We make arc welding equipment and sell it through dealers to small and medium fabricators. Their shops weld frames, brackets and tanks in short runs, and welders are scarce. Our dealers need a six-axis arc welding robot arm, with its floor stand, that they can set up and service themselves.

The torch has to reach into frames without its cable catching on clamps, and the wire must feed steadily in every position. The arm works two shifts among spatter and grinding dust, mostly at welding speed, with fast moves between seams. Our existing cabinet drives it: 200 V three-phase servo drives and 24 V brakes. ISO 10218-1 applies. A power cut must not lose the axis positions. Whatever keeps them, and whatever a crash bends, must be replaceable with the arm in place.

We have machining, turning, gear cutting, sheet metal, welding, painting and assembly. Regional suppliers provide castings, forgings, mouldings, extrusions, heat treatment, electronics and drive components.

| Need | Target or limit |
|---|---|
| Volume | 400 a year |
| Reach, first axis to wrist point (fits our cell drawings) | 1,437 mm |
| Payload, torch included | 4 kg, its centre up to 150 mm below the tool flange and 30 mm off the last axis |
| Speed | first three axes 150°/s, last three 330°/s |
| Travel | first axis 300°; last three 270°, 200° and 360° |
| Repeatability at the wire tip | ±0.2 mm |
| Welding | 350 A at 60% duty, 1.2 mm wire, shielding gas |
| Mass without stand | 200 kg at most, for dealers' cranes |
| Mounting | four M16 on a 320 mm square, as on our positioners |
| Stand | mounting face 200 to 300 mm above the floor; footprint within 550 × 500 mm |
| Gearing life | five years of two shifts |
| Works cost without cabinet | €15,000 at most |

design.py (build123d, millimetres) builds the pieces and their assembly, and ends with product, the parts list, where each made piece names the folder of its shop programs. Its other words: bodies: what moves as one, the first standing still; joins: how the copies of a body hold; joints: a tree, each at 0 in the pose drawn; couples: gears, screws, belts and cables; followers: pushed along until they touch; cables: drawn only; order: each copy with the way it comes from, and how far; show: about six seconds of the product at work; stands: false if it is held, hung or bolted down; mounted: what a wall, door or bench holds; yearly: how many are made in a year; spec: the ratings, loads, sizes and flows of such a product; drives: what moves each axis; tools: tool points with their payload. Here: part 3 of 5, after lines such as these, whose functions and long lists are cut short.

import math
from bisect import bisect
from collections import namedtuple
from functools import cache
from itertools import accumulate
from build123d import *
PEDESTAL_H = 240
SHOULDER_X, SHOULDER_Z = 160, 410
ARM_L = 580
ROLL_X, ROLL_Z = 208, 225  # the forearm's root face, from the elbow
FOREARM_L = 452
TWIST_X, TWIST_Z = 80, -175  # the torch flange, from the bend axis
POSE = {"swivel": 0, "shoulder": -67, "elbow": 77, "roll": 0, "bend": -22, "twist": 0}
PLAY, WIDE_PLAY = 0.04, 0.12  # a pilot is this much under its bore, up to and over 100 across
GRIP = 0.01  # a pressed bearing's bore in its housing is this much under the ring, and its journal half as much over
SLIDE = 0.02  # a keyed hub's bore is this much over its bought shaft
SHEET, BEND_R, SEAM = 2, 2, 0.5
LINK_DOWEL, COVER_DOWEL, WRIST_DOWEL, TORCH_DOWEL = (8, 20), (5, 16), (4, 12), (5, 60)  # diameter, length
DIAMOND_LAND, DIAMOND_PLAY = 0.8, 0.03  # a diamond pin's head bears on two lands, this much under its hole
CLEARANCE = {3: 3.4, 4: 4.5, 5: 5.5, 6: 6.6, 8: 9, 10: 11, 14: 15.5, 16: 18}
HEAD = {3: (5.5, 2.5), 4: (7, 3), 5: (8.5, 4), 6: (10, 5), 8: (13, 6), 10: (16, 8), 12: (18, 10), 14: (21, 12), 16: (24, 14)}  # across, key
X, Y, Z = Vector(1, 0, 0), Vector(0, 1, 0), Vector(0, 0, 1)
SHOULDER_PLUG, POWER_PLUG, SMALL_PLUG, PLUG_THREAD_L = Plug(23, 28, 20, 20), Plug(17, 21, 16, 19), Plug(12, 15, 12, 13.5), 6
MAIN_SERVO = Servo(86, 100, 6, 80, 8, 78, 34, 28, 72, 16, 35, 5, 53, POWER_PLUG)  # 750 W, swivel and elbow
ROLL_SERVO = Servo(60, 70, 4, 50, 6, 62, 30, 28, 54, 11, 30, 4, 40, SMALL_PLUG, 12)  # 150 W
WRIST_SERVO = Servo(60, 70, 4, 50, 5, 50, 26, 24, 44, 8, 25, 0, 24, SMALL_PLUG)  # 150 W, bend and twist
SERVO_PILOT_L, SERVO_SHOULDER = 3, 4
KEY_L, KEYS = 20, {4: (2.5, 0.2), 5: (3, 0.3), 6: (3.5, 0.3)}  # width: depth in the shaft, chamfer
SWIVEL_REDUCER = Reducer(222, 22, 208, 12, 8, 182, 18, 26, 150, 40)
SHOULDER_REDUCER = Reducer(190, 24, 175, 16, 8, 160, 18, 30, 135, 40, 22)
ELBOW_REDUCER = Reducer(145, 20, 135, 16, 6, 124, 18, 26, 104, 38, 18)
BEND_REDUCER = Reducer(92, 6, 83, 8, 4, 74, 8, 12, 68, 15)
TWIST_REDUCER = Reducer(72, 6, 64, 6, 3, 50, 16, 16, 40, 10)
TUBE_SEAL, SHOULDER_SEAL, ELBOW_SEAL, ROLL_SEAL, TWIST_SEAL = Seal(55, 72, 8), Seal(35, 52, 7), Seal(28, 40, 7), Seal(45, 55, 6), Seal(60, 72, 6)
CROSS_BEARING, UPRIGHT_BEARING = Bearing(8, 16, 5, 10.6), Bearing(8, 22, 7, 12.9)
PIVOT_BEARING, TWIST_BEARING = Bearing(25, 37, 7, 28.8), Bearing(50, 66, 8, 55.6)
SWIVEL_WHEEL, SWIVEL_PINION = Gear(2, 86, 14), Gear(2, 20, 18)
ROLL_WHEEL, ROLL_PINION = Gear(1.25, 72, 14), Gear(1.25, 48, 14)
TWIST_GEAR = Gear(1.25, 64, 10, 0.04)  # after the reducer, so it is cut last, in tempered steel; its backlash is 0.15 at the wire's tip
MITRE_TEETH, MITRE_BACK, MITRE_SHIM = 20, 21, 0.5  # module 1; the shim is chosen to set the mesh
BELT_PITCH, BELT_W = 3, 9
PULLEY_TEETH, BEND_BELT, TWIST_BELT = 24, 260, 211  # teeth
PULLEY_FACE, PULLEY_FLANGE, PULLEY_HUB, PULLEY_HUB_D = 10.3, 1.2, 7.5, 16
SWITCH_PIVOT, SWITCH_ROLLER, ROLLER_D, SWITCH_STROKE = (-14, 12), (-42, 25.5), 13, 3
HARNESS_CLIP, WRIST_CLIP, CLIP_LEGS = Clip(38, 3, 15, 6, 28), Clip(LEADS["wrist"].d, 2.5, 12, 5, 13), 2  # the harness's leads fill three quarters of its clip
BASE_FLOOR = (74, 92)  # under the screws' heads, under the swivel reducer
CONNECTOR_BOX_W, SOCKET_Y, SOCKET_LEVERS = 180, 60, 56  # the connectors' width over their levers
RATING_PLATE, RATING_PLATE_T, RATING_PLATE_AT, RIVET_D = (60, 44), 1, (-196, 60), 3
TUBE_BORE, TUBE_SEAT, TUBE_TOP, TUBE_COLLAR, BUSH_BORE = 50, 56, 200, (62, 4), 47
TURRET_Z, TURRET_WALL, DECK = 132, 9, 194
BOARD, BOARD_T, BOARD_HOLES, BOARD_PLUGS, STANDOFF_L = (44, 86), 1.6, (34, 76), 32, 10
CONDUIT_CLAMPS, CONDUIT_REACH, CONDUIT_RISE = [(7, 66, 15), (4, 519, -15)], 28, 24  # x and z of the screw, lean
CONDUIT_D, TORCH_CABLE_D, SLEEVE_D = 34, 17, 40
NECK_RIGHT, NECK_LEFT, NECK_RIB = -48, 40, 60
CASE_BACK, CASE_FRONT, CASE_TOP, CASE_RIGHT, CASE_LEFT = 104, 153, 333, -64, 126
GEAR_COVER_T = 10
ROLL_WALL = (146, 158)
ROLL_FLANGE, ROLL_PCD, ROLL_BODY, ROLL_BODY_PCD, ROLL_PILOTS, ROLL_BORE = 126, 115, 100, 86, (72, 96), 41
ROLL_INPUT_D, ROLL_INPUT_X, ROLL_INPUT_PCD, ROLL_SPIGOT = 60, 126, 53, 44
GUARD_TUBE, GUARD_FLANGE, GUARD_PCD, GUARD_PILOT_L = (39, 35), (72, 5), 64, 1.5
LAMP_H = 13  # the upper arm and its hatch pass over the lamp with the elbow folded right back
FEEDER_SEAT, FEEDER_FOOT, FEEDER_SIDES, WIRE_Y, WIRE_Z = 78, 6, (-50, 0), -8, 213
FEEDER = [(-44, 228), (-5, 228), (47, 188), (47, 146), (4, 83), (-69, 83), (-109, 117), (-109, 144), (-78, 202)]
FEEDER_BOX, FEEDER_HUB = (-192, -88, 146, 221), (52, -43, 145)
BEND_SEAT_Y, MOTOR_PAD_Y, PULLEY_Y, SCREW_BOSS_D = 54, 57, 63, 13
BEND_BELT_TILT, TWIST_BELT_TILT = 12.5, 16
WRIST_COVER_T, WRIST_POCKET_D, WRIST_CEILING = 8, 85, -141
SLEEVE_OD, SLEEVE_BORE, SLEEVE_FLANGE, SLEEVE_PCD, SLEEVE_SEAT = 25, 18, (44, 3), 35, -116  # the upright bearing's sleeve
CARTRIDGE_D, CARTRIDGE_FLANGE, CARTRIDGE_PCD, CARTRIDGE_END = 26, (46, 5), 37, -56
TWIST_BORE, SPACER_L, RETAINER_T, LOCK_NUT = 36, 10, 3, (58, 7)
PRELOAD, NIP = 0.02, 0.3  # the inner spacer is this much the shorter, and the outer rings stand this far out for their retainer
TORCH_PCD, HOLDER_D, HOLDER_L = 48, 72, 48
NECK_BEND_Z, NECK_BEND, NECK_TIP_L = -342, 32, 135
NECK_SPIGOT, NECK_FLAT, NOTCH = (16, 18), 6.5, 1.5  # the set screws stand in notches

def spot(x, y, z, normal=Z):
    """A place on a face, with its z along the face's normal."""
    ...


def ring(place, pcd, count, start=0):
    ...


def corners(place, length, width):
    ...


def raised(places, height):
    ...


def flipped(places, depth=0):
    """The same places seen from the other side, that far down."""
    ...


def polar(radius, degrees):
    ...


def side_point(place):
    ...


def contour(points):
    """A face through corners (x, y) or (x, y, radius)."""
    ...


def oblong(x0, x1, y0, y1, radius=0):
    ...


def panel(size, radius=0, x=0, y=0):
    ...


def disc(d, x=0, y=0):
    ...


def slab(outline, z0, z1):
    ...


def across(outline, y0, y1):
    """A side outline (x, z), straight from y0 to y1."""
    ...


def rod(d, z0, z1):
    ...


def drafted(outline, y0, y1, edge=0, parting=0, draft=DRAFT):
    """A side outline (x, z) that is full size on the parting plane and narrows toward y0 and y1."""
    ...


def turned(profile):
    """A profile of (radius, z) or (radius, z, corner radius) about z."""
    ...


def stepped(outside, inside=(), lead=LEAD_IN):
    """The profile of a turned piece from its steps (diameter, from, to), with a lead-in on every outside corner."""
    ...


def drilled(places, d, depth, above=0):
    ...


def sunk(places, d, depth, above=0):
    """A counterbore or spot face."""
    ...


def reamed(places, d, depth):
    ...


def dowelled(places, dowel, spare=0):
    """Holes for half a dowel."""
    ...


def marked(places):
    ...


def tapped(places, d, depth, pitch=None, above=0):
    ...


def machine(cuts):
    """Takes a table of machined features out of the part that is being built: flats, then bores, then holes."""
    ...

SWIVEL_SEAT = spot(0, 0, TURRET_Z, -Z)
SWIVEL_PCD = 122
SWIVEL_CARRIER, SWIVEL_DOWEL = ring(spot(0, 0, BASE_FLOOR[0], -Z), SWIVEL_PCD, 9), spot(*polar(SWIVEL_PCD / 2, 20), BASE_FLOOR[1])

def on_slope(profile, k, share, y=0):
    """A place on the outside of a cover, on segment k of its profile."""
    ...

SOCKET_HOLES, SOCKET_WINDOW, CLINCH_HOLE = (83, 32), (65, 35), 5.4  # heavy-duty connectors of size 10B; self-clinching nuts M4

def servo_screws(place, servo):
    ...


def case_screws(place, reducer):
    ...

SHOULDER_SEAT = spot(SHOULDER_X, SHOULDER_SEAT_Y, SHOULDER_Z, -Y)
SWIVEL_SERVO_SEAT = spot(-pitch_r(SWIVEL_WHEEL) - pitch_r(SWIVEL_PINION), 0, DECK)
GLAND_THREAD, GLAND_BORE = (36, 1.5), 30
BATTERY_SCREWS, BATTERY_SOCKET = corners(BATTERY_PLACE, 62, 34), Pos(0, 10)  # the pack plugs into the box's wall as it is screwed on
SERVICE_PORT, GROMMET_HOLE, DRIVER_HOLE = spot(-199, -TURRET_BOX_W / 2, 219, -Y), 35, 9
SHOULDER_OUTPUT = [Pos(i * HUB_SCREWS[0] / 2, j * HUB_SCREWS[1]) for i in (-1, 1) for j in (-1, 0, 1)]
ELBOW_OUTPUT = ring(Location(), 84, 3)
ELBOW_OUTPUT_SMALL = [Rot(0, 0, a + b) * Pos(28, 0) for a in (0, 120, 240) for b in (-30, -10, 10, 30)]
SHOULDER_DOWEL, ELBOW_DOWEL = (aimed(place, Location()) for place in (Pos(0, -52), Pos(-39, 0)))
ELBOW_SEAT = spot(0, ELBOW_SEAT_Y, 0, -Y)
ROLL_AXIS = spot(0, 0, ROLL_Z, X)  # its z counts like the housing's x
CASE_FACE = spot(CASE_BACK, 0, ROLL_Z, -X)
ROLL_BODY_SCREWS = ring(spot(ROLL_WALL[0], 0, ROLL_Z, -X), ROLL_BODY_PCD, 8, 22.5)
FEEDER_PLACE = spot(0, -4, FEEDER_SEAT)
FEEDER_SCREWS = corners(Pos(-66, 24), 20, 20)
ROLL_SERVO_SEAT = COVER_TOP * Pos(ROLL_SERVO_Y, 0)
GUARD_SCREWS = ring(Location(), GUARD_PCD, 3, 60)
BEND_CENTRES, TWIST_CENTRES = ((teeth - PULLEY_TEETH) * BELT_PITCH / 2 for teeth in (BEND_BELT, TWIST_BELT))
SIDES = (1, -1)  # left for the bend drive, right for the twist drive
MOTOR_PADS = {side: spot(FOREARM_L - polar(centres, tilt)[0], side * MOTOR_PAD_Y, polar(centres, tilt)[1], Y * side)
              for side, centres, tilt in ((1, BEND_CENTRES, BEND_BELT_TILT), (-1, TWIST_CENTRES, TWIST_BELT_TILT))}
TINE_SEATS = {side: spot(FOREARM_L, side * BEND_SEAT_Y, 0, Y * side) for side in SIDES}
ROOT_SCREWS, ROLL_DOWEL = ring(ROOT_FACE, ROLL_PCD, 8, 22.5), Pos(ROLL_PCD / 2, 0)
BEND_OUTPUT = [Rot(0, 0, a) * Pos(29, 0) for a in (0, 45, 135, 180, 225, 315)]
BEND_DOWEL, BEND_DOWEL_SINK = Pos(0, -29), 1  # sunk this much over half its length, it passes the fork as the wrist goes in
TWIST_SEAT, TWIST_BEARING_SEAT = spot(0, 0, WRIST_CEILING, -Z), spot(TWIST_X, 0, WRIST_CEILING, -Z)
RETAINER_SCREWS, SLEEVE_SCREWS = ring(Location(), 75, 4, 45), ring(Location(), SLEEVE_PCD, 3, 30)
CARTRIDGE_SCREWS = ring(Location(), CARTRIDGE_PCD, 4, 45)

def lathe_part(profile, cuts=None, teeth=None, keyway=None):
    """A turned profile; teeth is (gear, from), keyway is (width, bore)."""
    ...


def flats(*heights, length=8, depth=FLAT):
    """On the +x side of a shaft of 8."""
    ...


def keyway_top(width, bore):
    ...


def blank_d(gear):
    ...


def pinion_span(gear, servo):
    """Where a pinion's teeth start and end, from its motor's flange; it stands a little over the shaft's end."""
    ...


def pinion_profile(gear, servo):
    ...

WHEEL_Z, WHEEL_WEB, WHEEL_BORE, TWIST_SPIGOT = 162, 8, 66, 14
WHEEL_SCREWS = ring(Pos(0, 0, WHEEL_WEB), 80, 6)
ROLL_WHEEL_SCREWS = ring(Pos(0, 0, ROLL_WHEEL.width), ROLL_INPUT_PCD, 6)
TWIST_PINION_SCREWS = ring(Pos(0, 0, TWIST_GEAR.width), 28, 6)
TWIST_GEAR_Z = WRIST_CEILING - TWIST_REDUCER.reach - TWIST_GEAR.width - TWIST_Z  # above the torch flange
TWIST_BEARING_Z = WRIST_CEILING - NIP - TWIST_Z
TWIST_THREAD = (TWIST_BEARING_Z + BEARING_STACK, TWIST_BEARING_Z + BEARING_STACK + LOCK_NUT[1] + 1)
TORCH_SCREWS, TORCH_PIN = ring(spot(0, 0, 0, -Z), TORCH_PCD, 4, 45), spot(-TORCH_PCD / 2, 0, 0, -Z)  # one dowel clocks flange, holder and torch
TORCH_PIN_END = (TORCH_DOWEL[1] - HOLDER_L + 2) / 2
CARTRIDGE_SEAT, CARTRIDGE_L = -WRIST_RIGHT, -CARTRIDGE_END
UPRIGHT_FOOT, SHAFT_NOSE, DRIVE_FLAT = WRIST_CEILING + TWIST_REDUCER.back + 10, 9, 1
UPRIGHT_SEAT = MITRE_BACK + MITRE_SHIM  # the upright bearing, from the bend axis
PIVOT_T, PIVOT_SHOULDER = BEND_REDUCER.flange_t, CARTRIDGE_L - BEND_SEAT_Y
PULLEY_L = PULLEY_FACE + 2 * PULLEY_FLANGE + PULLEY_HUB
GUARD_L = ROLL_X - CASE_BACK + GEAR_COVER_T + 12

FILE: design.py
TUBE_PRESS, JOURNAL, PIVOT_JOURNAL, TWIST_JOURNAL = TUBE_SEAT + 0.08, *(bearing.bore + GRIP / 2 for bearing in (CROSS_BEARING, PIVOT_BEARING, TWIST_BEARING))
MITRE_SEAT = UPRIGHT_BEARING.bore - GRIP  # the upright bearing slides over it to its journal
MITRE_HUB_D, MITRE_SCREW_Z, PULLEY_SCREW_Z = 16, 16.5, PULLEY_L - PULLEY_HUB / 2
ROLL_HUB_END = ROLL_INPUT_X - CASE_BACK + GEAR_COVER_T - GUARD_PILOT_L - 1.5  # the seal's track
HOLDER_SET_SCREWS = [spot(*polar(HOLDER_D / 2, a), -32, Vector(*polar(1, a))) for a in (0, 90)]

CABLE_TUBE = stepped([(TUBE_COLLAR[0], BASE_FLOOR[0] - TUBE_COLLAR[1], BASE_FLOOR[0]), (TUBE_PRESS, BASE_FLOOR[0], BASE_FLOOR[1] - 1), (TUBE_SEAL.shaft, BASE_FLOOR[1] - 1, TUBE_TOP)],
                     [(TUBE_BORE, BASE_FLOOR[0] - TUBE_COLLAR[1], TUBE_TOP)], 1)
SWIVEL_WHEEL_PROFILE = stepped([(blank_d(SWIVEL_WHEEL), 0, SWIVEL_WHEEL.width)], [(WHEEL_BORE, 0, WHEEL_WEB), (150, WHEEL_WEB, SWIVEL_WHEEL.width)])
SWIVEL_PINION_PROFILE, ROLL_PINION_PROFILE = pinion_profile(SWIVEL_PINION, MAIN_SERVO), pinion_profile(ROLL_PINION, ROLL_SERVO)
ROLL_WHEEL_PROFILE = stepped([(blank_d(ROLL_WHEEL), 0, ROLL_WHEEL.width), (ROLL_SEAL.shaft, ROLL_WHEEL.width, ROLL_HUB_END)], [(ROLL_SPIGOT, 0, 5), (ROLL_BORE, 5, ROLL_HUB_END)])
TWIST_PINION_PROFILE = stepped([(blank_d(TWIST_GEAR), 0, TWIST_GEAR.width)], [(TWIST_SPIGOT, 0, TWIST_GEAR.width)])
TWIST_SHAFT = stepped([(TWIST_SEAL.shaft, 0, TWIST_GEAR_Z), (blank_d(TWIST_GEAR), TWIST_GEAR_Z, TWIST_GEAR_Z + TWIST_GEAR.width),
                       (TWIST_BEARING.inner_ring, TWIST_GEAR_Z + TWIST_GEAR.width, TWIST_BEARING_Z), (TWIST_JOURNAL, TWIST_BEARING_Z, TWIST_THREAD[1])], [(TWIST_BORE, 0, TWIST_THREAD[1])])

INNER_SPACER = stepped([(55, 0, SPACER_L - PRELOAD)], [(TWIST_BEARING.bore + 0.1, 0, SPACER_L - PRELOAD)], 0.3)
OUTER_SPACER = stepped([(TWIST_BEARING.outside - 0.1, 0, SPACER_L)], [(61, 0, SPACER_L)], 0.3)
CARTRIDGE = stepped([(CARTRIDGE_D - PLAY, MITRE_BACK, CARTRIDGE_SEAT), (CARTRIDGE_FLANGE[0], CARTRIDGE_SEAT, CARTRIDGE_SEAT + CARTRIDGE_FLANGE[1]),
                     (28.5, CARTRIDGE_SEAT + CARTRIDGE_FLANGE[1], CARTRIDGE_L - PIVOT_BEARING.width), (PIVOT_JOURNAL, CARTRIDGE_L - PIVOT_BEARING.width, CARTRIDGE_L)],
                    [(CROSS_BEARING.outside - GRIP, MITRE_BACK, MITRE_BACK + CROSS_BEARING.width), (13.5, MITRE_BACK + CROSS_BEARING.width, CARTRIDGE_L - CROSS_BEARING.width),
                     (CROSS_BEARING.outside - GRIP, CARTRIDGE_L - CROSS_BEARING.width, CARTRIDGE_L)], 0.3)
CROSS_SHAFT = stepped([(JOURNAL, SHAFT_NOSE, CARTRIDGE_L), (10.5, CARTRIDGE_L, PULLEY_Y), (WRIST_SERVO.shaft, PULLEY_Y, PULLEY_Y + 20)], lead=0.3)
UPRIGHT_SHAFT = stepped([(8, UPRIGHT_FOOT - 12, UPRIGHT_FOOT + 1), (11, UPRIGHT_FOOT + 1, -UPRIGHT_SEAT - UPRIGHT_BEARING.width),
                         (JOURNAL, -UPRIGHT_SEAT - UPRIGHT_BEARING.width, -UPRIGHT_SEAT), (MITRE_SEAT, -UPRIGHT_SEAT, -SHAFT_NOSE)], lead=0.3)
BEARING_SLEEVE = stepped([(SLEEVE_OD - PLAY, UPRIGHT_SEAT, -SLEEVE_SEAT), (SLEEVE_FLANGE[0], -SLEEVE_SEAT, SLEEVE_FLANGE[1] - SLEEVE_SEAT)],
                         [(UPRIGHT_BEARING.outside - GRIP, UPRIGHT_SEAT, UPRIGHT_SEAT + UPRIGHT_BEARING.width), (SLEEVE_BORE, UPRIGHT_SEAT + UPRIGHT_BEARING.width, SLEEVE_FLANGE[1] - SLEEVE_SEAT)], 0.3)
PIVOT_CAP = stepped([(BEND_REDUCER.body - PLAY, -BEND_REDUCER.body_l, 0), (BEND_REDUCER.flange, 0, PIVOT_T)], [(PIVOT_BEARING.outside - GRIP, -BEND_REDUCER.body_l, PIVOT_SHOULDER), (33.5, PIVOT_SHOULDER, PIVOT_T)])
GUARD = stepped([(GUARD_TUBE[0] - 0.1, -GUARD_L, -GUARD_PILOT_L), (ROLL_SEAL.bore - 0.1, -GUARD_PILOT_L, 0), (GUARD_FLANGE[0], 0, GUARD_FLANGE[1])], [(GUARD_TUBE[1], -GUARD_L, GUARD_FLANGE[1])])
TORCH_HOLDER = stepped([(HOLDER_D - 6, 2 - HOLDER_L, -40), (HOLDER_D, -40, 2)], [(TWIST_BORE, 2 - HOLDER_L, 0), (TWIST_SEAL.shaft + PLAY, 0, 2)])

CROSS_SHAFT_CUTS = flats(MITRE_SCREW_Z, PULLEY_Y + PULLEY_SCREW_Z)
UPRIGHT_SHAFT_CUTS = {**flats(-MITRE_SCREW_Z), "driving flat": flats(UPRIGHT_FOOT - 7.5, length=16, depth=DRIVE_FLAT)["flats"]}
BEARING_SLEEVE_CUTS = {"screws": drilled(raised(SLEEVE_SCREWS, SLEEVE_FLANGE[1] - SLEEVE_SEAT), CLEARANCE[3], SLEEVE_FLANGE[1])}
SWIVEL_WHEEL_CUTS = {"screws": drilled(WHEEL_SCREWS, CLEARANCE[6], WHEEL_WEB)}
ROLL_WHEEL_CUTS = {"screws": drilled(ROLL_WHEEL_SCREWS, CLEARANCE[3], ROLL_WHEEL.width)}
TWIST_PINION_CUTS = {"screws": drilled(TWIST_PINION_SCREWS, CLEARANCE[4], TWIST_GEAR.width), "screws' heads": sunk(TWIST_PINION_SCREWS, 8, 4)}
TWIST_SHAFT_CUTS = {"torch screws": tapped(TORCH_SCREWS, 4, 10), "torch dowel": reamed([TORCH_PIN], TORCH_DOWEL[0], TORCH_PIN_END + 1)}
CARTRIDGE_CUTS = {"screws": drilled(raised(CARTRIDGE_SCREWS, CARTRIDGE_SEAT + CARTRIDGE_FLANGE[1]), CLEARANCE[3], CARTRIDGE_FLANGE[1])}
PIVOT_CAP_CUTS = {"screws": drilled(case_screws(Pos(0, 0, PIVOT_T), BEND_REDUCER), CLEARANCE[4], PIVOT_T)}
GUARD_CUTS = {"screws": drilled(raised(GUARD_SCREWS, GUARD_FLANGE[1]), CLEARANCE[4], GUARD_FLANGE[1])}
TORCH_HOLDER_CUTS = {"screws' heads": sunk(raised(TORCH_SCREWS, HOLDER_L - 2), 8, HOLDER_L - 14), "screws": drilled(raised(TORCH_SCREWS, 12), CLEARANCE[4], 12),
                     "set screws": tapped(HOLDER_SET_SCREWS, 6, (HOLDER_D - TWIST_BORE) / 2 + 2), "zero mark": marked([spot(HOLDER_D / 2, 0, -4, X)]),
                     "dowel": reamed(raised([TORCH_PIN], HOLDER_L - 2), TORCH_DOWEL[0], HOLDER_L - 1.5)}


def make_cable_tube():
    return lathe_part(CABLE_TUBE)


def make_swivel_wheel():
    return lathe_part(SWIVEL_WHEEL_PROFILE, SWIVEL_WHEEL_CUTS, (SWIVEL_WHEEL, 0))


def make_swivel_pinion():
    return lathe_part(SWIVEL_PINION_PROFILE, None, (SWIVEL_PINION, pinion_span(SWIVEL_PINION, MAIN_SERVO)[0]), (MAIN_SERVO.key, MAIN_SERVO.shaft))


def make_roll_wheel():
    return lathe_part(ROLL_WHEEL_PROFILE, ROLL_WHEEL_CUTS, (ROLL_WHEEL, 0))


def make_roll_pinion():
    return lathe_part(ROLL_PINION_PROFILE, None, (ROLL_PINION, pinion_span(ROLL_PINION, ROLL_SERVO)[0]), (ROLL_SERVO.key, ROLL_SERVO.shaft))


def make_twist_pinion():
    return lathe_part(TWIST_PINION_PROFILE, TWIST_PINION_CUTS, (TWIST_GEAR, 0))


def make_twist_shaft():
    return lathe_part(TWIST_SHAFT, TWIST_SHAFT_CUTS, (TWIST_GEAR, TWIST_GEAR_Z))


def make_inner_spacer():
    return lathe_part(INNER_SPACER)


def make_outer_spacer():
    return lathe_part(OUTER_SPACER)


def make_bevel_cartridge():
    return lathe_part(CARTRIDGE, CARTRIDGE_CUTS)


def make_cross_shaft():
    return lathe_part(CROSS_SHAFT, CROSS_SHAFT_CUTS)


def make_upright_shaft():
    return lathe_part(UPRIGHT_SHAFT, UPRIGHT_SHAFT_CUTS)


def make_bearing_sleeve():
    return lathe_part(BEARING_SLEEVE, BEARING_SLEEVE_CUTS)


def make_pivot_cap():
    return lathe_part(PIVOT_CAP, PIVOT_CAP_CUTS)


def make_guard_tube():
    return lathe_part(GUARD, GUARD_CUTS)


def make_torch_holder():
    return lathe_part(TORCH_HOLDER, TORCH_HOLDER_CUTS)


# ================================================================ bought: fasteners, bearings, seals
def hexagon(across_flats, z0, z1):
    return slab(contour([polar(across_flats / math.sqrt(3), 60 * k) for k in range(6)]), z0, z1)


def joined(bodies, less=(), cuts=None):
    with BuildPart() as part:
        add(bodies)
        if less:
            add(less, mode=Mode.SUBTRACT)
        machine(cuts or {})
    return part.part


@cache
def make_screw(standard, d, length):
    across, key = HEAD[d]
    shank = [(0, -length), (d / 2 - 0.4, -length), (d / 2, 0.4 - length), (d / 2, 0)]
    if standard == "ISO4026":
        return joined([turned([*shank, (0, 0)])], [hexagon(d / 2, -0.4 * length, 1)])
    if standard == "ISO7380":
        return joined([turned([*shank, (0.95 * d, 0), (0.95 * d, 0.08 * d), (0.7 * d, 0.4 * d), (0.42 * d, 0.55 * d), (0, 0.55 * d)])], [hexagon(0.62 * d, 0.2 * d, d)])
    return joined([turned([*shank, (across / 2, 0), (across / 2, 0.9 * d), (across / 2 - 0.1 * d, d), (0, d)])], [hexagon(key, 0.45 * d, d + 1)])


def make_ring(outside, bore, thickness):
    return lathe_part(stepped([(outside, 0, thickness)], [(bore, 0, thickness)], 0))


@cache
def make_dowel(d, length):
    return lathe_part(stepped([(d + GRIP, 0, length)], lead=d / 10))


@cache
def make_diamond_pin(d, length):
    """A dowel whose upper half is relieved along x, so that it locates across x only."""
    waist, land = 0.3 * d, DIAMOND_LAND / 2
    with BuildPart() as pin:
        with BuildSketch(Plane.XZ):
            Polygon(*stepped([(d + GRIP, 0, length / 2), (d - DIAMOND_PLAY, length / 2, length)], lead=d / 10), align=None)
        revolve(axis=Axis.Z)
        with BuildSketch(Plane.XY.offset(length / 2)):
            Circle(d)
            Polygon((waist, 0), (land, d / 2), (-land, d / 2), (-waist, 0), (-land, -d / 2), (land, -d / 2), align=None, mode=Mode.SUBTRACT)
        extrude(amount=length / 2, mode=Mode.SUBTRACT)
    return pin.part


def make_rivet(grip):
    r, head = RIVET_D / 2, 0.6 * RIVET_D
    dome = [(1.75 * r, 0), (1.5 * r, 0.5 * head), (0.8 * r, 0.9 * head), (0, head)]
    return lathe_part([*((x, -grip - z) for x, z in dome[::-1]), (r, -grip), (r, 0), *dome])


def make_anchor_stud():
    return lathe_part(stepped([(16, 0, 70)], lead=1))


def make_anchor_nut():
    return joined([hexagon(24, 0, 14.8)], [rod(16, -1, 16)])


def make_lock_nut():
    """M50 x 1.5, with four holes for a pin spanner."""
    return joined([rod(LOCK_NUT[0], 0, LOCK_NUT[1])], [rod(TWIST_BEARING.bore, -1, 9), *[place * rod(2.5, 3, 9) for place in ring(Location(), 54.5, 4)]])


def key_seat(servo):
    """The middle of the keyway's floor in a motor's shaft."""
    return Plane((servo.shaft / 2 - KEYS[servo.key][0], 0, servo.shaft_l - 4 - KEY_L / 2), Z, X).location


def make_key(servo):
    """DIN 6885 A."""
    with BuildPart() as key:
        with BuildSketch():
            SlotOverall(KEY_L, servo.key)
        extrude(amount=servo.key)
        chamfer(key.faces().sort_by(Axis.Z)[0].edges() + key.faces().sort_by(Axis.Z)[-1].edges(), KEYS[servo.key][1])
    return key.part


def bearing_split(bearing):
    return bearing.inner_ring / 2, bearing.width / 2, 0.2 * (bearing.inner_ring - bearing.bore)


def make_inner_ring(bearing):
    land, middle, groove = bearing_split(bearing)
    return lathe_part([(bearing.bore / 2, 0), (land, 0), (land, middle - groove), (land - groove, middle), (land, middle + groove), (land, bearing.width), (bearing.bore / 2, bearing.width)])


def make_outer_ring(bearing):
    """With its balls and seals."""
    land, middle, groove = bearing_split(bearing)
    outside, width, ring_r, lip = bearing.outside / 2, bearing.width, (bearing.outside - bearing.inner_ring + bearing.bore) / 2, land + 0.05
    return lathe_part([(ring_r, 0), (outside, 0), (outside, width), (ring_r, width), (ring_r, width - 0.3), (lip, width - 0.3), (lip, middle + groove),
                       (lip - groove, middle), (lip, middle - groove), (lip, 0.3), (ring_r, 0.3)])


def make_seal(seal):
    """A rotary shaft seal, its air side on z = 0."""
    r, room, width = seal.shaft / 2, (seal.bore - seal.shaft) / 2, seal.width
    outline = [(0.93, 0), (1, 0.1), (1, 0.9), (0.93, 1), (0.76, 1), (0.72, 0.28), (0.3, 0.28), (0.34, 0.9), (0.2, 0.95), (0, 0.72), (0.15, 0.28), (0.16, 0)]
    return lathe_part([(r + a * room, b * width) for a, b in outline])


# ================================================================ bought: servo motors, with the flange on z = 0 and the shaft along z
def servo_notch(servo):
    return servo.pcd / math.sqrt(8) - HEAD[servo.screw][0] / 2 - 1


def servo_section(servo):
    """The square body, with its corners notched for the screws."""
    notch = servo_notch(servo)
    with BuildSketch() as body:
        Rectangle(servo.side, servo.side)
        for turn in range(0, 360, 90):
            add(Rot(0, 0, turn) * oblong(notch, servo.side, notch, servo.side, 4), mode=Mode.SUBTRACT)
    return body.face()


def servo_journal(servo):
    return servo.shaft + 4


def make_servo_stator(servo):
    flange = (panel((servo.side, servo.side)) & disc(servo.pcd + 2 * servo.screw + 2)).face()
    box = [slab(oblong(-servo.side / 2 - servo.box, 2 - servo.side / 2, -18, 18, 2), -servo.stator, -servo.flange - 8)] if servo.box else []
    return joined([slab(servo_section(servo), -servo.stator, -servo.flange), slab(flange, -servo.flange, 0), *box, rod(servo.pilot - (WIDE_PLAY if servo.pilot > 100 else PLAY), 0, SERVO_PILOT_L)],
                  [rod(servo.side / 2 + 1, 8 - servo.stator, -servo.flange - 6), rod(servo_journal(servo) + 0.06, -servo.stator, SERVO_PILOT_L)],
                  {"screws": drilled(servo_screws(Location(), servo), CLEARANCE[servo.screw], servo.flange)})


def shaft_end_cuts(servo):
    return {"end screw": tapped([Pos(0, 0, servo.shaft_l)], 4, 10)} if servo.key else flats(servo.shaft_l - 5, length=20)


def make_servo_rotor(servo):
    brake, tail = -servo.stator - servo.brake / 2, -servo.stator - servo.brake - 8
    journal, core = servo_journal(servo), (8.1 - servo.stator, -servo.flange - 6.1)
    steps = [(journal, tail, brake - 2), (0.6 * servo.side, brake - 2, brake + 2), (journal, brake + 2, core[0]), (servo.side / 2, *core), (journal, core[1], SERVO_SHOULDER),
             (servo.shaft, SERVO_SHOULDER, servo.shaft_l)]
    return joined([turned(stepped(steps))], [key_seat(servo) * slab(panel((KEY_L, servo.key), servo.key / 2), 0, servo.key)] if servo.key else (), shaft_end_cuts(servo))


def make_servo_brake(servo):
    back, disc_z = -servo.stator - servo.brake, -servo.stator - servo.brake / 2
    ties = [Rot(0, 0, turn) * Pos(servo.side / 2 - 4, servo_notch(servo) - 4) for turn in range(0, 360, 90) if servo.plug != SMALL_PLUG]
    return joined([slab(servo_section(servo), back, -servo.stator), *(place * rod(5.5, back - 2, back) for place in ties)],
                  [*(place * hexagon(2.5, back - 3, back - 0.5) for place in ties), rod(servo_journal(servo) + 0.06, back, 0), rod(0.6 * servo.side + 2, disc_z - 2.2, disc_z + 2.2)])


def servo_socket(servo):
    """The shoulder of the motor's socket."""
    return spot(-servo.socket, 0, -servo.stator - servo.brake - max(13, servo.plug.ring / 2 + 2.5), -X)


def make_servo_encoder(servo):
    front, r, socket, half = -servo.stator - servo.brake, servo.cap_d / 2, servo_socket(servo), servo.plug.ring / 2
    cap = turned([(0, front), (r + 2, front), (r + 2, front - 4), (r, front - 4), (r - 1, front - servo.cap, servo.cap / 2), (0, front - servo.cap)])
    block = slab(oblong(-servo.socket, 10 - r, -half - 1, half + 1, 2), socket.position.Z - half, front - 1)
    cap_screws = [place * solid for place in ring(spot(0, 0, front, -Z), servo.cap_d + 6, 3) for solid in (rod(8, 0, 3), rod(5.5, 3, 5.5))] if servo.plug != SMALL_PLUG else []
    return joined([cap, block, socket * rod(servo.plug.thread, 0, PLUG_THREAD_L), *cap_screws], [rod(servo_journal(servo) + 1, front - 9, front)])


def plug_outlet(plug):
    return spot(0, 1.3 * plug.ring, plug.rise, Y)


def make_motor_plug(plug):
    """Keyed and angled, with a threaded ring; its lead leaves along y."""
    outlet, top = plug_outlet(plug), plug.rise + plug.shell / 2 + 1
    shell = turned([(0, 10), (plug.shell / 2, 10), (plug.shell / 2, top, 4), (0, top)])
    return joined([turned(stepped([(plug.ring, 0, 10)])), shell, outlet * rod(plug.shell - 2, -outlet.position.Y, 0)], [rod(plug.thread, -1, PLUG_THREAD_L + 1)])


# ================================================================ bought: reducers, with the seat on z = 0 and the output along z inside
def case_cuts(reducer):
    return {"screws": drilled(case_screws(Pos(0, 0, reducer.flange_t), reducer), CLEARANCE[reducer.screw], reducer.flange_t)}


def make_cycloid_case(reducer):
    lip, inside = reducer.reach - 5, reducer.output + 0.1
    return lathe_part(stepped([(reducer.body - WIDE_PLAY, -reducer.body_l, 0), (reducer.flange, 0, reducer.flange_t), (reducer.body - 2, reducer.flange_t, lip)],
                              [(inside, -reducer.body_l, -4), (inside + 10.1, -4, reducer.flange_t - 4), (inside, reducer.flange_t - 4, lip)]), case_cuts(reducer))


def output_face(reducer, pattern):
    return [Pos(0, 0, reducer.reach) * place for place in pattern]


SWIVEL_OUTPUT_CUTS = {"screws": tapped(ring(Pos(0, 0, SWIVEL_REDUCER.reach), SWIVEL_PCD, 9), 10, 22), "dowel": dowelled(flipped([SWIVEL_SEAT.inverse() * SWIVEL_DOWEL]), LINK_DOWEL, 1)}
SHOULDER_OUTPUT_CUTS = {"screws": tapped(output_face(SHOULDER_REDUCER, SHOULDER_OUTPUT), 14, 24), "dowel": dowelled(output_face(SHOULDER_REDUCER, [SHOULDER_DOWEL]), LINK_DOWEL, 1)}
ELBOW_OUTPUT_CUTS = {"screws": tapped(output_face(ELBOW_REDUCER, ELBOW_OUTPUT), 10, 21), "small screws": tapped(output_face(ELBOW_REDUCER, ELBOW_OUTPUT_SMALL), 5, 15),
                     "dowel": dowelled(output_face(ELBOW_REDUCER, [ELBOW_DOWEL]), LINK_DOWEL, 1)}
CENTRE_GEAR_FACE = TURRET_Z - WHEEL_Z
CENTRE_GEAR_CUTS = {"screws": tapped(flipped([Pos(0, 0, -WHEEL_WEB) * p for p in WHEEL_SCREWS], -CENTRE_GEAR_FACE), 6, 12)}


def make_cycloid_output(reducer, bore, cuts):
    """The carrier with its discs and main bearings; bore is the steps for the input."""
    outside = [(reducer.output - WIDE_PLAY, -reducer.back, -3.9), (reducer.output + 10, -3.9, reducer.flange_t - 4.1), (reducer.output - WIDE_PLAY, reducer.flange_t - 4.1, reducer.reach)]
    return lathe_part(stepped(outside, bore), cuts)


def make_swivel_output():
    reducer = SWIVEL_REDUCER
    return make_cycloid_output(reducer, [(94.1, -reducer.back, -14.1), (100.2, -14.1, -5.9), (TUBE_SEAT + 1, -5.9, reducer.reach)], SWIVEL_OUTPUT_CUTS)


def make_centre_gear():
    face = CENTRE_GEAR_FACE
    return lathe_part(stepped([(WHEEL_BORE - PLAY, face - 6, face), (94, face, -14), (100, -14, -6)], [(TUBE_SEAT + 2, face - 6, -6)]), CENTRE_GEAR_CUTS)


def make_coaxial_output(reducer, seal, cuts):
    return make_cycloid_output(reducer, [(seal.shaft + 0.1, -reducer.back, -0.1), (seal.shaft + 4.2, -0.1, 10.1), (12, 10.1, reducer.reach)], cuts)


def make_input_gear(reducer, seal, servo):
    mouth = SERVO_SHOULDER + 1 - reducer.back - reducer.setback
    floor = mouth + servo.shaft_l - SERVO_SHOULDER
    gear = turned(stepped([(seal.shaft, mouth, 0), (seal.shaft + 4, 0, 10)]))
    return joined([gear], [rod(servo.shaft + SLIDE, mouth, floor), slab(oblong(0, keyway_top(servo.key, servo.shaft), -servo.key / 2, servo.key / 2), mouth, floor)])


ROLL_CASE_CUTS = {"screws": tapped([ROLL_AXIS.inverse() * p for p in raised(ROLL_BODY_SCREWS, ROLL_WALL[0] - ROLL_WALL[1])], 5, 10)}
ROLL_FLANGE_T = 12
ROLL_FLANGE_SCREWS = ring(spot(0, 0, ROLL_X - ROLL_FLANGE_T, -Z), ROLL_PCD, 8, 22.5)
ROLL_INPUT_CUTS = {"screws": tapped(ring(spot(0, 0, ROLL_INPUT_X, -Z), ROLL_INPUT_PCD, 6), 3, 8)}


def make_roll_case():
    seat, end = ROLL_WALL[1], ROLL_X - ROLL_FLANGE_T - 0.5
    return lathe_part(stepped([(ROLL_PILOTS[0] - PLAY, seat - 4, seat), (ROLL_BODY, seat, end)], [(ROLL_INPUT_D + 0.1, seat - 4, 172), (92.2, 172, 186.1), (88.1, 186.1, end)]), ROLL_CASE_CUTS)


def make_roll_output():
    back = ROLL_X - ROLL_FLANGE_T
    return lathe_part(stepped([(92, 172.1, 186), (88, 186, back), (ROLL_FLANGE, back, ROLL_X), (ROLL_PILOTS[1] - PLAY, ROLL_X, ROLL_X + 4)], [(78.2, 172.1, 186.1), (46.1, 186.1, ROLL_X + 4)]),
                      {"screws": drilled(ROLL_FLANGE_SCREWS, CLEARANCE[5], ROLL_FLANGE_T), "dowel": dowelled(raised([ROLL_DOWEL], ROLL_X), COVER_DOWEL, 1)})


def make_roll_input():
    face = ROLL_INPUT_X
    return lathe_part(stepped([(ROLL_SPIGOT - PLAY, face - 4, face), (ROLL_INPUT_D, face, 172.1), (78, 172.1, 186), (46, 186, ROLL_X)], [(ROLL_BORE, face - 4, ROLL_X)]), ROLL_INPUT_CUTS)


BEND_OUTPUT_CUTS = {"screws": tapped(output_face(BEND_REDUCER, BEND_OUTPUT), 4, 8), "dowel": dowelled(output_face(BEND_REDUCER, [BEND_DOWEL]), WRIST_DOWEL)}
TWIST_OUTPUT_CUTS = {"screws": tapped(raised(TWIST_PINION_SCREWS, TWIST_REDUCER.reach - TWIST_GEAR.width), 4, 8)}


def make_bend_case():
    reducer = BEND_REDUCER
    return lathe_part(stepped([(reducer.flange, -reducer.flange_t, 0), (reducer.body - PLAY, 0, reducer.body_l)], [(14.1, -reducer.flange_t, -1), (70.2, -1, 4.1), (reducer.output + 0.1, 4.1, reducer.body_l)], 0.3),
                      {"screws": drilled(case_screws(Location(), reducer), CLEARANCE[4], reducer.flange_t)})


def make_bend_output():
    reducer = BEND_REDUCER
    return lathe_part(stepped([(70, -0.9, 4), (reducer.output - PLAY, 4, reducer.reach)], [(48.2, -0.9, 7.1), (8, 7.1, reducer.reach)], 0.3), BEND_OUTPUT_CUTS)


def make_bend_input():
    seat = BEND_SEAT_Y - PULLEY_Y
    return lathe_part(stepped([(WRIST_SERVO.shaft, seat - 20, seat), (14, seat, -0.9), (48, -0.9, 7)], lead=0.3), flats(seat - PULLEY_SCREW_Z))


def make_twist_case():
    reducer = TWIST_REDUCER
    return lathe_part(stepped([(reducer.body - PLAY, -reducer.back, 0), (reducer.flange, 0, reducer.flange_t)], [(16.1, -reducer.back, -12), (44.2, -12, 2.1), (reducer.output + 0.1, 2.1, reducer.flange_t)], 0.3), case_cuts(reducer))


def make_twist_output():
    reducer = TWIST_REDUCER
    return joined([turned(stepped([(44, -11.9, 2), (reducer.output, 2, reducer.reach), (TWIST_SPIGOT - PLAY, reducer.reach, reducer.reach + 5)], lead=0.3))], [rod(34.2, -12, -2.9)], TWIST_OUTPUT_CUTS)


def make_twist_input():
    """The upright shaft slides into it, and drives it by its flat."""
    top, bore = WRIST_CEILING - UPRIGHT_FOOT, (disc(8 + SLIDE) & oblong(-5, 4 - DRIVE_FLAT + SLIDE, -5, 5)).face()
    return joined([turned(stepped([(16, top, -11.9), (34, -11.9, -3)], lead=0.3))], [slab(bore, top, top + 13)])


# ================================================================ bought: mitre gears, pulleys and belts
def hub_screw(hub, height):
    return spot(hub / 2, 0, height, X)


MITRE_CUTS = {"set screws": tapped([hub_screw(MITRE_HUB_D, MITRE_SCREW_Z)], 4, 4.5, above=1)}


def make_mitre_gear():
    """The cones' apex lies on the origin."""
    pitch, slant = MITRE_TEETH / 2, math.sqrt(0.5)
    flank = [(-1.6, 0.98), (-0.6, 0.9), (0, 0.72), (0.5, 0.53), (1, 0.3)]  # over the pitch cone, half the tooth's thickness
    heel = [Vector(pitch + h * slant, side * half, pitch - h * slant) for side in (1, -1) for h, half in flank[::side]]
    with BuildPart() as gear:
        add(turned([(4, SHAFT_NOSE), (5.1, SHAFT_NOSE), (6.4, 7.6), (9.15, 10.85), (8, 12), (8, MITRE_BACK - 0.5), (5.3, MITRE_BACK - 0.5), (5.3, MITRE_BACK), (4, MITRE_BACK)]))
        with PolarLocations(0, MITRE_TEETH):
            add(Solid.make_loft([Wire.make_polygon([p * share for p in heel]) for share in (0.72, 0.98)], ruled=True))
        machine(MITRE_CUTS)
    return gear.part


PULLEY_R = PULLEY_TEETH * BELT_PITCH / (2 * math.pi)
PULLEY_CUTS = {"set screws": tapped([Rot(0, 0, turn) * hub_screw(PULLEY_HUB_D, PULLEY_SCREW_Z) for turn in (0, 90)], 4, (PULLEY_HUB_D - WRIST_SERVO.shaft) / 2 + 0.5, above=1)}


def make_pulley():
    r, top = PULLEY_R - 0.38, PULLEY_FACE + PULLEY_FLANGE
    outside = [(2 * r + 4, 0, PULLEY_FLANGE), (2 * r, PULLEY_FLANGE, top), (2 * r + 4, top, top + PULLEY_FLANGE), (PULLEY_HUB_D, top + PULLEY_FLANGE, PULLEY_L)]
    with BuildPart() as pulley:
        add(turned(stepped(outside, [(WRIST_SERVO.shaft, 0, PULLEY_L)], 0)))
        with BuildSketch(Plane.XY.offset(PULLEY_FLANGE)):
            with PolarLocations(r, PULLEY_TEETH):
                Polygon((0.3, 1.1), (-1.28, 0.6), (-1.28, -0.6), (0.3, -1.1), align=None)
        extrude(amount=PULLEY_FACE, mode=Mode.SUBTRACT)
        machine(PULLEY_CUTS)
    return pulley.part


def pulley_places(belt, run):
    """Both pulleys, turned so that their grooves take the belt's teeth."""
    return [belt * Pos(x, 0) * Rot(0, 0, 90 + math.degrees(offset / PULLEY_R)) for x, offset in ((0, BELT_PITCH / 2), (run, -((BELT_PITCH / 2 - run) % BELT_PITCH)))]


def make_belt(teeth, run):
    """The motor's pulley lies on the origin, the other on x."""
    wrap = PULLEY_R * math.pi

    def point(s, out):
        half, s = divmod(s, run + wrap)
        x, y = polar(PULLEY_R + out, 90 - math.degrees(max(s - run, 0) / PULLEY_R))
        return Vector(run - min(s, run) - x, -y) if half else Vector(min(s, run) + x, y)

    tooth = [(-0.95, -0.38), (-0.5, -1.5), (0.5, -1.5), (0.95, -0.38)]
    inside = Wire.make_polygon([point((k + 0.5) * BELT_PITCH + u, out) for k in range(teeth) for u, out in tooth])
    marks = [point(s, 0.8) for s in (0, run, run + wrap / 2, run + wrap, 2 * run + wrap, (2 * run + wrap + teeth * BELT_PITCH) / 2)]
    back = Wire([Edge.make_line(*marks[:2]), Edge.make_three_point_arc(*marks[1:4]), Edge.make_line(*marks[3:5]), Edge.make_three_point_arc(*marks[4:], marks[0])])
    start = PULLEY_FLANGE + (PULLEY_FACE - BELT_W) / 2
    return slab(Face(back, [inside]), start, start + BELT_W)


# ================================================================ bought: fittings, each with its seat on z = 0
GLAND_L, BUFFER_L, SWITCH_T, CLIP_REACH, CLAMP_FOOT, BATTERY_FLANGE, SOCKET_FLANGE, TERMINAL_T = 34, 22, 16, 20, 5, 3, 5, 0.8
FITTING_R, FITTING_RISE, FITTING_COLLAR = 34, 5, 12  # the conduit's elbow fitting


def make_conduit_gland():
    return joined([rod(GLAND_THREAD[0], -9, 0), rod(50, 0, 5), hexagon(46, 5, 20), turned(stepped([(45, 20, 26), (42, 26, GLAND_L)]))], [rod(GLAND_BORE, -10, GLAND_L)])


def make_conduit_elbow():
    """Its outlet points along y."""
    bend, outlet = Axis((0, FITTING_R, FITTING_RISE), -X), spot(0, FITTING_R, FITTING_RISE + FITTING_R, Y)
    wall, bore = (Solid.revolve(Pos(0, 0, FITTING_RISE) * disc(d), 90, bend) for d in (40, GLAND_BORE))
    return joined([rod(GLAND_THREAD[0], -9, 0), rod(50, 0, 4), rod(40, 4, FITTING_RISE), wall, outlet * rod(44, 0, FITTING_COLLAR)], [rod(GLAND_BORE, -10, FITTING_RISE), bore, outlet * rod(GLAND_BORE, 0, 20)])


def make_lead_gland():
    return joined([rod(25, -7, 0), hexagon(33, 0, 9), hexagon(30, 9, 20), turned([(0, 20), (14, 20), (12, 28, 4), (0, 28)])], [rod(18, -8, 30)])


def make_lamp():
    return joined([rod(16, -9, 0), rod(32, 0, 8), turned([(0, 8), (13, 8), (13, LAMP_H, 4.5), (0, LAMP_H)])])


def make_buffer(d, length=BUFFER_L):
    """A steel pin with a collar and a sleeve of polyurethane."""
    return joined([rod(12, -18, 0), turned([(0, 0), (d / 2, 0), (d / 2, length, 3), (0, length)])], [hexagon(10, length - 7, length)])


def make_grease_nipple():
    return joined([rod(6, -5, 0), hexagon(7, 0, 3.5), turned([(0, 3.5), (2.4, 3.5), (2.4, 6), (3.2, 7.5), (2, 10), (0, 10)])], [rod(1.5, -6, 11)])


def make_inspection_plug():
    return joined([rod(30, -8, 0), turned([(0, 0), (18, 0), (18, 5, 1.5), (0, 5)])], [hexagon(17, -3, 6)])


def make_eye_bolt():
    """M10; the ring turns on its screw into the pull."""
    return joined([rod(10, -17, 0), turned([(0, 0), (12.5, 0), (12.5, 3.6), (7, 7), (7, 13, 1), (0, 13)]), Plane.XZ * Pos(0, 22.5) * Solid.make_torus(17.5, 5)])


def make_home_switch():
    return joined([slab(panel((50, 36), 3), 0, SWITCH_T), slab(oblong(-6, 22, 2, 17, 2), SWITCH_T, SWITCH_T + 6), slab(oblong(-28, 28, -25, -17, 2), 0, 6)],
                  [Pos(*SWITCH_PIVOT) * rod(8.1, 5.9, 8.1), Pos(*SWITCH_PIVOT) * rod(6.1, 8, 20)],
                  {"screws": drilled([Pos(x, -10, SWITCH_T) for x in (-17, 17)], CLEARANCE[4], SWITCH_T)})


def make_switch_lever():
    pivot, roller = Vector(*SWITCH_PIVOT), Vector(*SWITCH_ROLLER)
    lever = Plane(pivot, roller - pivot).location * slab(oblong(-3, (roller - pivot).length + 3, -3, 3, 3), SWITCH_T + 1, SWITCH_T + 4)
    return joined([Pos(pivot) * rod(8, 6, 8), Pos(pivot) * rod(6, 8, SWITCH_T + 2), lever, Pos(roller) * rod(4, SWITCH_T + 2, SWITCH_T + 6), Pos(roller) * rod(ROLLER_D, SWITCH_T + 5, SWITCH_T + 15)])


def make_conduit_clip():
    loop = spot(CLIP_REACH, -7, 1, Y)
    return joined([slab(oblong(-7, CLIP_REACH - 9, -7, 7), 0, 2), loop * rod(TORCH_CABLE_D + 4, 0, 14)], [loop * rod(TORCH_CABLE_D + 0.4, -1, 15), rod(CLEARANCE[5], -1, 3)])

def make_conduit_clamp():
    """A rib in its bore holds the conduit by a groove."""
    loop = spot(CONDUIT_REACH, -7, CONDUIT_RISE, Y)
    return joined([slab(oblong(-7, CONDUIT_REACH + 12, -7, 7, 3), 0, CLAMP_FOOT), loop * rod(CONDUIT_D + 8, 0, 14)], [loop * rod(CONDUIT_D, -1, 15), rod(CLEARANCE[6], -1, CLAMP_FOOT)])


def make_tube_bush():
    """Its rounded lip keeps the harness off the steel."""
    bore, outside = BUSH_BORE / 2, TUBE_BORE / 2 + 0.05
    return joined([turned([(bore, -12), (outside - 0.5, -12), (outside, -11), (outside, 0), (outside + 2.5, 0), (outside + 2.5, 4, 1), (bore, 4, 2.5)])])


def make_harness_socket():
    """A bulkhead housing of size 10B with its two locking levers and its hood, whose cable leaves down the slope."""
    hood, half = contour([(-34, SOCKET_FLANGE), (34, SOCKET_FLANGE), (34, 40, 5), (-34, 40, 5)]), SOCKET_LEVERS / 2
    cheek = contour([(7, 7, 3), (37.5, 7, 2), (37.5, 16, 2), (25, 29, 4), (13, 29, 4), (7, 14, 3)])
    lever = [across(cheek, 24, 26), across(cheek, -26, -24), across(oblong(33, 37, 8.5, 14.5, 1), -25, 25), across(disc(6, 13, 12), -half, half), across(disc(5, 19, 24), -half, half)]
    return joined([slab(panel((93, 43), 4), 0, SOCKET_FLANGE), across(hood, -21, 21), slab(panel([v - 1 for v in SOCKET_WINDOW], 2), -10, 0), spot(-33, 0, 27, -X) * hexagon(19, 0, 14),
                   *(Rot(0, 0, turn) * solid for turn in (0, 180) for solid in lever)],
                  cuts={"screws": drilled(corners(Pos(0, 0, SOCKET_FLANGE), *SOCKET_HOLES), CLEARANCE[4], SOCKET_FLANGE)})


def clip_loop(clip):
    return spot(clip.reach, 0, clip.d / 2 + clip.wall, Y)


def make_lined_clip(clip):
    """A steel band with a rubber lining; the screw draws its two legs together."""
    x, z = side_point(clip_loop(clip))
    with BuildSketch() as band:
        add([disc(2 * z - 0.2, x, z), oblong(-clip.width / 2, x, 0, CLIP_LEGS)])
        add([disc(clip.d, x, z), contour([(clip.screw, 0.9), (x - 2, 0.9), (x, z), (x - 0.2, z), (x - 2.2, 1.1), (clip.screw, 1.1)])], mode=Mode.SUBTRACT)
    return joined([across(band.face(), -clip.width / 2, clip.width / 2)], [rod(CLEARANCE[clip.screw], -1, CLIP_LEGS + 1)])


def make_earth_terminal():
    return joined([rod(12, 0, TERMINAL_T), slab(oblong(-2.5, 2.5, 0, 12), 0, TERMINAL_T), spot(0, 10, 3, Y) * rod(5.8, 0, 10)], [rod(6.4, -1, 2), spot(0, 12, 3, Y) * rod(4.2, 0, 9)])


def make_clinch_nut():
    return lathe_part(stepped([(CLINCH_HOLE, -0.9, 0), (7.9, 0, 2)], [(4, -0.9, 2)], 0))


def make_grommet():
    return lathe_part(stepped([(GROMMET_HOLE + 7, -SHEET - 2.2, -SHEET), (GROMMET_HOLE, -SHEET, SHEET), (GROMMET_HOLE + 7, SHEET, SHEET + 2.2)], [(28, -SHEET - 2.2, SHEET + 2.2)], 0.6))


def make_blanking_plug():
    return lathe_part(stepped([(DRIVER_HOLE + 2, -SHEET - 1.5, -SHEET), (DRIVER_HOLE, -SHEET, 0), (DRIVER_HOLE + 4, 0, 1.5)]))


def make_air_plug():
    return joined([rod(12, -SHEET - 8, 0), slab(panel((18, 15), 3), 0, 12)])


def make_panel_socket(d, length, through=False):
    return joined([rod(d, -SHEET - 10, 0), turned(stepped([(d + 6, 0, 4), (d + 3, 4, length)]))], [rod(d / 2, -SHEET - 10 if through else 2, length)])


def make_panel_nut(d):
    return joined([hexagon(d + 4, -SHEET - 3, -SHEET)], [rod(d, -10, 0)])


def make_battery_case():
    """Its keyed plug stands in a recess of its back."""
    ribs = [slab(oblong(x - 2, x + 2, -21, 21), 20, 27) for x in (-22, 22)]
    heads = [place * rod(4, -1, 1) for place in corners(Pos(0, 0, 25), 32, 34)]
    return joined([slab(panel((74, 46), 3), 0, BATTERY_FLANGE), slab(panel((52, 44), 3), BATTERY_FLANGE, 25), *ribs], [*heads, BATTERY_SOCKET * (rod(19, -1, 10) - rod(5.9, 3, 11))],
                  {"screws": drilled(corners(Pos(0, 0, BATTERY_FLANGE), 62, 34), CLEARANCE[4], BATTERY_FLANGE)})


STANDOFF_CUTS = {"screw": tapped([Pos(0, 0, STANDOFF_L)], 3, 6)}


def make_standoff():
    return joined([hexagon(5.5, 0, STANDOFF_L), rod(3, -5, 0)], cuts=STANDOFF_CUTS)


FEEDER_OUTLET, FEEDER_INLET = spot(50, WIRE_Y, WIRE_Z, X), spot(FEEDER_BOX[0], WIRE_Y, WIRE_Z, -X)
FEEDER_PLUG = spot(-25, FEEDER_SIDES[1] + 24, 112, Y)
FEEDER_SUPPLY = on_slope([FEEDER[0], FEEDER[-1]], 0, 0.4, sum(FEEDER_SIDES) / 2)


def make_wire_feeder():
    """The gear case with its rolls, the motor's box and the foot; the wire runs straight through at the top."""
    (back, front, bottom, top), (hub, x, z), (right, left) = FEEDER_BOX, FEEDER_HUB, FEEDER_SIDES
    lid = contour([(back, bottom, 2), (front, bottom, 25), (x - 12, z - 22), (x + 4, z + 24), (front + 16, z + 35, 20), (front, top, 2), (back, top, 2)]) + disc(hub, x, z)
    foot = FEEDER_PLACE * slab(oblong(-84, -4, NECK_RIGHT + 4, NECK_LEFT + 4, 4), 0, FEEDER_FOOT)
    cap = FEEDER_PLUG * Pos(0, 0, -24)
    heads = [across(disc(5, u, v), y - 1, y + 1) for u, v in ((back + 8, bottom + 8), (back + 8, top - 8), (front - 10, top - 8), (front - 32, bottom + 8)) for y in (right - 2, left + 2)]
    return joined([across(contour([(*point, 2) for point in FEEDER]), right, left), across(lid.face(), right - 2, left + 2), foot, cap * hexagon(34, 0, 10),
                   cap * turned([(0, 10), (14, 10), (14, 24, 8), (0, 24)]), FEEDER_OUTLET * rod(22, -45, 0), FEEDER_INLET * hexagon(14, 0, 10)],
                  [*heads, FEEDER_INLET * rod(5, 0, 11)], {"screws": drilled(raised([FEEDER_PLACE * p for p in FEEDER_SCREWS], FEEDER_FOOT), CLEARANCE[6], FEEDER_FOOT)})


TORCH_TOP, TORCH_NOSE, TORCH_MOTOR, NOZZLE_L = -14, -298, (52, -108), 66
NECK_WAY = Vector(*polar(1, 270 - NECK_BEND)).rotate(Axis.X, 90)
TORCH_TIP = Vector(0, 0, NECK_BEND_Z) + NECK_WAY * NECK_TIP_L
NECK_END = spot(*(TORCH_TIP - NECK_WAY * NOZZLE_L), NECK_WAY)
TORCH_MOTOR_SEAT = spot(TORCH_MOTOR[0], 14, TORCH_MOTOR[1], Y)
TORCH_MOTOR_SCREWS = [TORCH_MOTOR_SEAT * Pos(8, y) for y in (-15, 15)]
TORCH_MOTOR_PLUG = spot(TORCH_MOTOR[0], -47, TORCH_MOTOR[1] + 33)
NECK_SCREW = spot(21, 0, TORCH_NOSE + 10, X)
TORCH_BODY_CUTS = {"neck screw": tapped([NECK_SCREW], 5, 21 - NECK_FLAT + 0.5), "motor screws": drilled(raised(TORCH_MOTOR_SCREWS, 22), CLEARANCE[4], 22)}
TORCH_MOUNT_CUTS = {"notches": drilled(HOLDER_SET_SCREWS, 6, (HOLDER_D - TWIST_BORE) / 2 + NOTCH), "dowel": reamed(flipped([TORCH_PIN], 2 - HOLDER_L), TORCH_DOWEL[0], TORCH_PIN_END + 1)}
TORCH_MOTOR_CUTS = {"screws": tapped(TORCH_MOTOR_SCREWS, 4, 10)}
NOZZLE_CUTS = {"neck": tapped([spot(0, 0, -NOZZLE_L, -Z)], 16, 13, 1)}


def neck_spigot(play=0):
    """Its flat clocks the bent neck."""
    return slab((disc(NECK_SPIGOT[0] + play) & oblong(-10, NECK_FLAT + play / 2, -10, 10)).face(), TORCH_NOSE, TORCH_NOSE + NECK_SPIGOT[1] + 10 * play)


def make_torch_mount():
    """The torch's shock mount, with a fluted collar."""
    seat = 2 - HOLDER_L
    flutes = [place * rod(4, -63, seat + 1) for place in ring(Location(), 63, 24, 7.5)]
    return joined([turned(stepped([(54, -90, -62), (62, -62, seat), (TWIST_BORE - PLAY, seat, TORCH_TOP)]))], flutes, TORCH_MOUNT_CUTS)


def make_torch_body():
    """Roll housing and gas cone of the push-pull torch."""
    cone = turned([(0, -180), (45, -180), (45, -200, 2), (41, -202), (41, -214, 2), (38, -216), (30, -262, 3), (22, -264), (21, -286), (17, TORCH_NOSE, 2), (0, TORCH_NOSE)])
    housing = drafted(contour([(-38, -74, 5), (-38, -184, 5), (35, -184, 5), (35, -74, 5)]), -38, 38, edge=4)
    guard = drafted(contour([(-30, -84), (-78, -100, 10), (-70, -166, 10), (-30, -182)]), -33, 33, edge=6)
    details = [across(panel(size, 2, x, z), -44, -30) for size, x, z in (((46, 12), 0, -98), ((22, 30), 4, -150), ((8, 62), -26, -140))]
    return joined([cone, housing, guard, *details, across(panel((50, 50), 5, *TORCH_MOTOR), 14, 36)],
                  [across(panel((30, 22), 2, 6, -120), -45, -32), across(panel((49, 49), 8, *TORCH_MOTOR), -50, 14), rod(54, -90, -70), neck_spigot(PLAY)], TORCH_BODY_CUTS)


def make_torch_motor():
    axis = flipped([TORCH_MOTOR_SEAT])[0]
    return joined([axis * slab(panel((48, 48), 8), 0, 46), axis * turned([(0, 46), (22, 46), (22, 54), (23.5, 54), (23.5, 76, 3), (15, 76), (15, 75), (0, 75)]),
                   TORCH_MOTOR_PLUG * slab(panel((22, 14), 2), -14, -5), TORCH_MOTOR_PLUG * rod(9, -5, 0)], cuts=TORCH_MOTOR_CUTS)


def make_torch_neck():
    knee, run = Vector(0, 0, NECK_BEND_Z), 18
    with BuildPart() as neck:
        with BuildLine() as path:
            Line((0, 0, TORCH_NOSE), knee + Z * run)
            TangentArc(knee + Z * run, knee + NECK_WAY * run, tangent=-Z)
            Line(knee + NECK_WAY * run, knee + NECK_WAY * (NECK_TIP_L - NOZZLE_L))
        with BuildSketch(Plane.XY.offset(TORCH_NOSE)):
            Circle(11)
        sweep(path=path.wire())
        add([neck_spigot(), NECK_END * rod(16, 0, 12)])
        machine({"notch": drilled([NECK_SCREW], 5, 21 - NECK_FLAT + NOTCH)})
    return neck.part


def make_torch_nozzle():
    """The gas nozzle with the contact tip in it, its mouth on z = 0."""
    return lathe_part([(0, -2), (3, -2), (3.5, -30), (9, -30), (8.5, 0), (11, 0), (13, -12), (13, -NOZZLE_L), (0, -NOZZLE_L)], NOZZLE_CUTS)


# ================================================================ the links in their pose
BASE = Pos(0, 0, PEDESTAL_H)
TURRET = BASE * Rot(0, 0, POSE["swivel"])
ARM = TURRET * Pos(SHOULDER_X, 0, SHOULDER_Z) * Rot(0, POSE["shoulder"], 0)
ELBOW = ARM * Pos(0, 0, ARM_L) * Rot(0, POSE["elbow"], 0)
FOREARM = ELBOW * Pos(ROLL_X, 0, ROLL_Z) * Rot(POSE["roll"], 0, 0)
WRIST = FOREARM * Pos(FOREARM_L, 0, 0) * Rot(0, POSE["bend"], 0)
FLANGE = WRIST * Pos(TWIST_X, 0, TWIST_Z) * Rot(0, 0, POSE["twist"])

SWIVEL_UNIT, SHOULDER_UNIT, ELBOW_UNIT = TURRET * SWIVEL_SEAT, TURRET * SHOULDER_SEAT, ELBOW * ELBOW_SEAT
SHOULDER_CARRIER, ELBOW_CARRIER = SHOULDER_UNIT * Rot(0, 0, -POSE["shoulder"]), ELBOW_UNIT * Rot(0, 0, POSE["elbow"])
ROLL_UNIT, BEND_UNIT, TWIST_UNIT = ELBOW * ROLL_AXIS, FOREARM * flipped([TINE_SEATS[1]])[0], WRIST * TWIST_SEAT
BEND_CARRIER, TWIST_CARRIER = BEND_UNIT * Rot(0, 0, -POSE["bend"]), TWIST_UNIT * Rot(0, 0, 180 / TWIST_GEAR.teeth)
GEAR_COVER_PLACE, ROLL_WHEEL_PLACE = ELBOW * CASE_FACE, ELBOW * spot(ROLL_INPUT_X, 0, ROLL_Z, -X)
SWIVEL_MOTOR = TURRET * flipped([SWIVEL_SERVO_SEAT])[0] * Rot(0, 0, 180)
SHOULDER_MOTOR = SHOULDER_UNIT * Pos(0, 0, -SHOULDER_REDUCER.back - SHOULDER_REDUCER.setback)
ELBOW_MOTOR = ELBOW_UNIT * Pos(0, 0, -ELBOW_REDUCER.back - ELBOW_REDUCER.setback)
ROLL_MOTOR = GEAR_COVER_PLACE * flipped([ROLL_SERVO_SEAT])[0] * Rot(0, 0, 90)
SWIVEL_ROTOR, ROLL_ROTOR = SWIVEL_MOTOR * Rot(0, 0, 180 / SWIVEL_PINION.teeth), ROLL_MOTOR * Rot(0, 0, 180 / ROLL_PINION.teeth)
PLATES = [FOREARM * MOTOR_PADS[side] for side in SIDES]
BEND_MOTOR, TWIST_MOTOR = (plate * Rot(0, 0, -90 * side) for plate, side in zip(PLATES, SIDES))  # their sockets face down
BEND_BELT_PLACE = PLATES[0] * Pos(0, 0, PULLEY_Y - MOTOR_PAD_Y) * Rot(0, 0, BEND_BELT_TILT)
TWIST_BELT_PLACE = PLATES[1] * Pos(0, 0, PULLEY_Y - MOTOR_PAD_Y) * Rot(0, 0, -TWIST_BELT_TILT)
BEND_PULLEYS, TWIST_PULLEYS = pulley_places(BEND_BELT_PLACE, BEND_CENTRES), pulley_places(TWIST_BELT_PLACE, TWIST_CENTRES)
WRIST_ROTORS = raised([BEND_PULLEYS[0], TWIST_PULLEYS[0]], MOTOR_PAD_Y - PULLEY_Y)
BEND_INPUT = flipped(BEND_PULLEYS[1:], PULLEY_Y - BEND_SEAT_Y)[0]
CROSS = WRIST * spot(0, 0, 0, -Y)
CROSS_TURN = (CROSS.inverse() * TWIST_PULLEYS[1]).orientation.Z  # the shafts stand so that their flats face the set screws
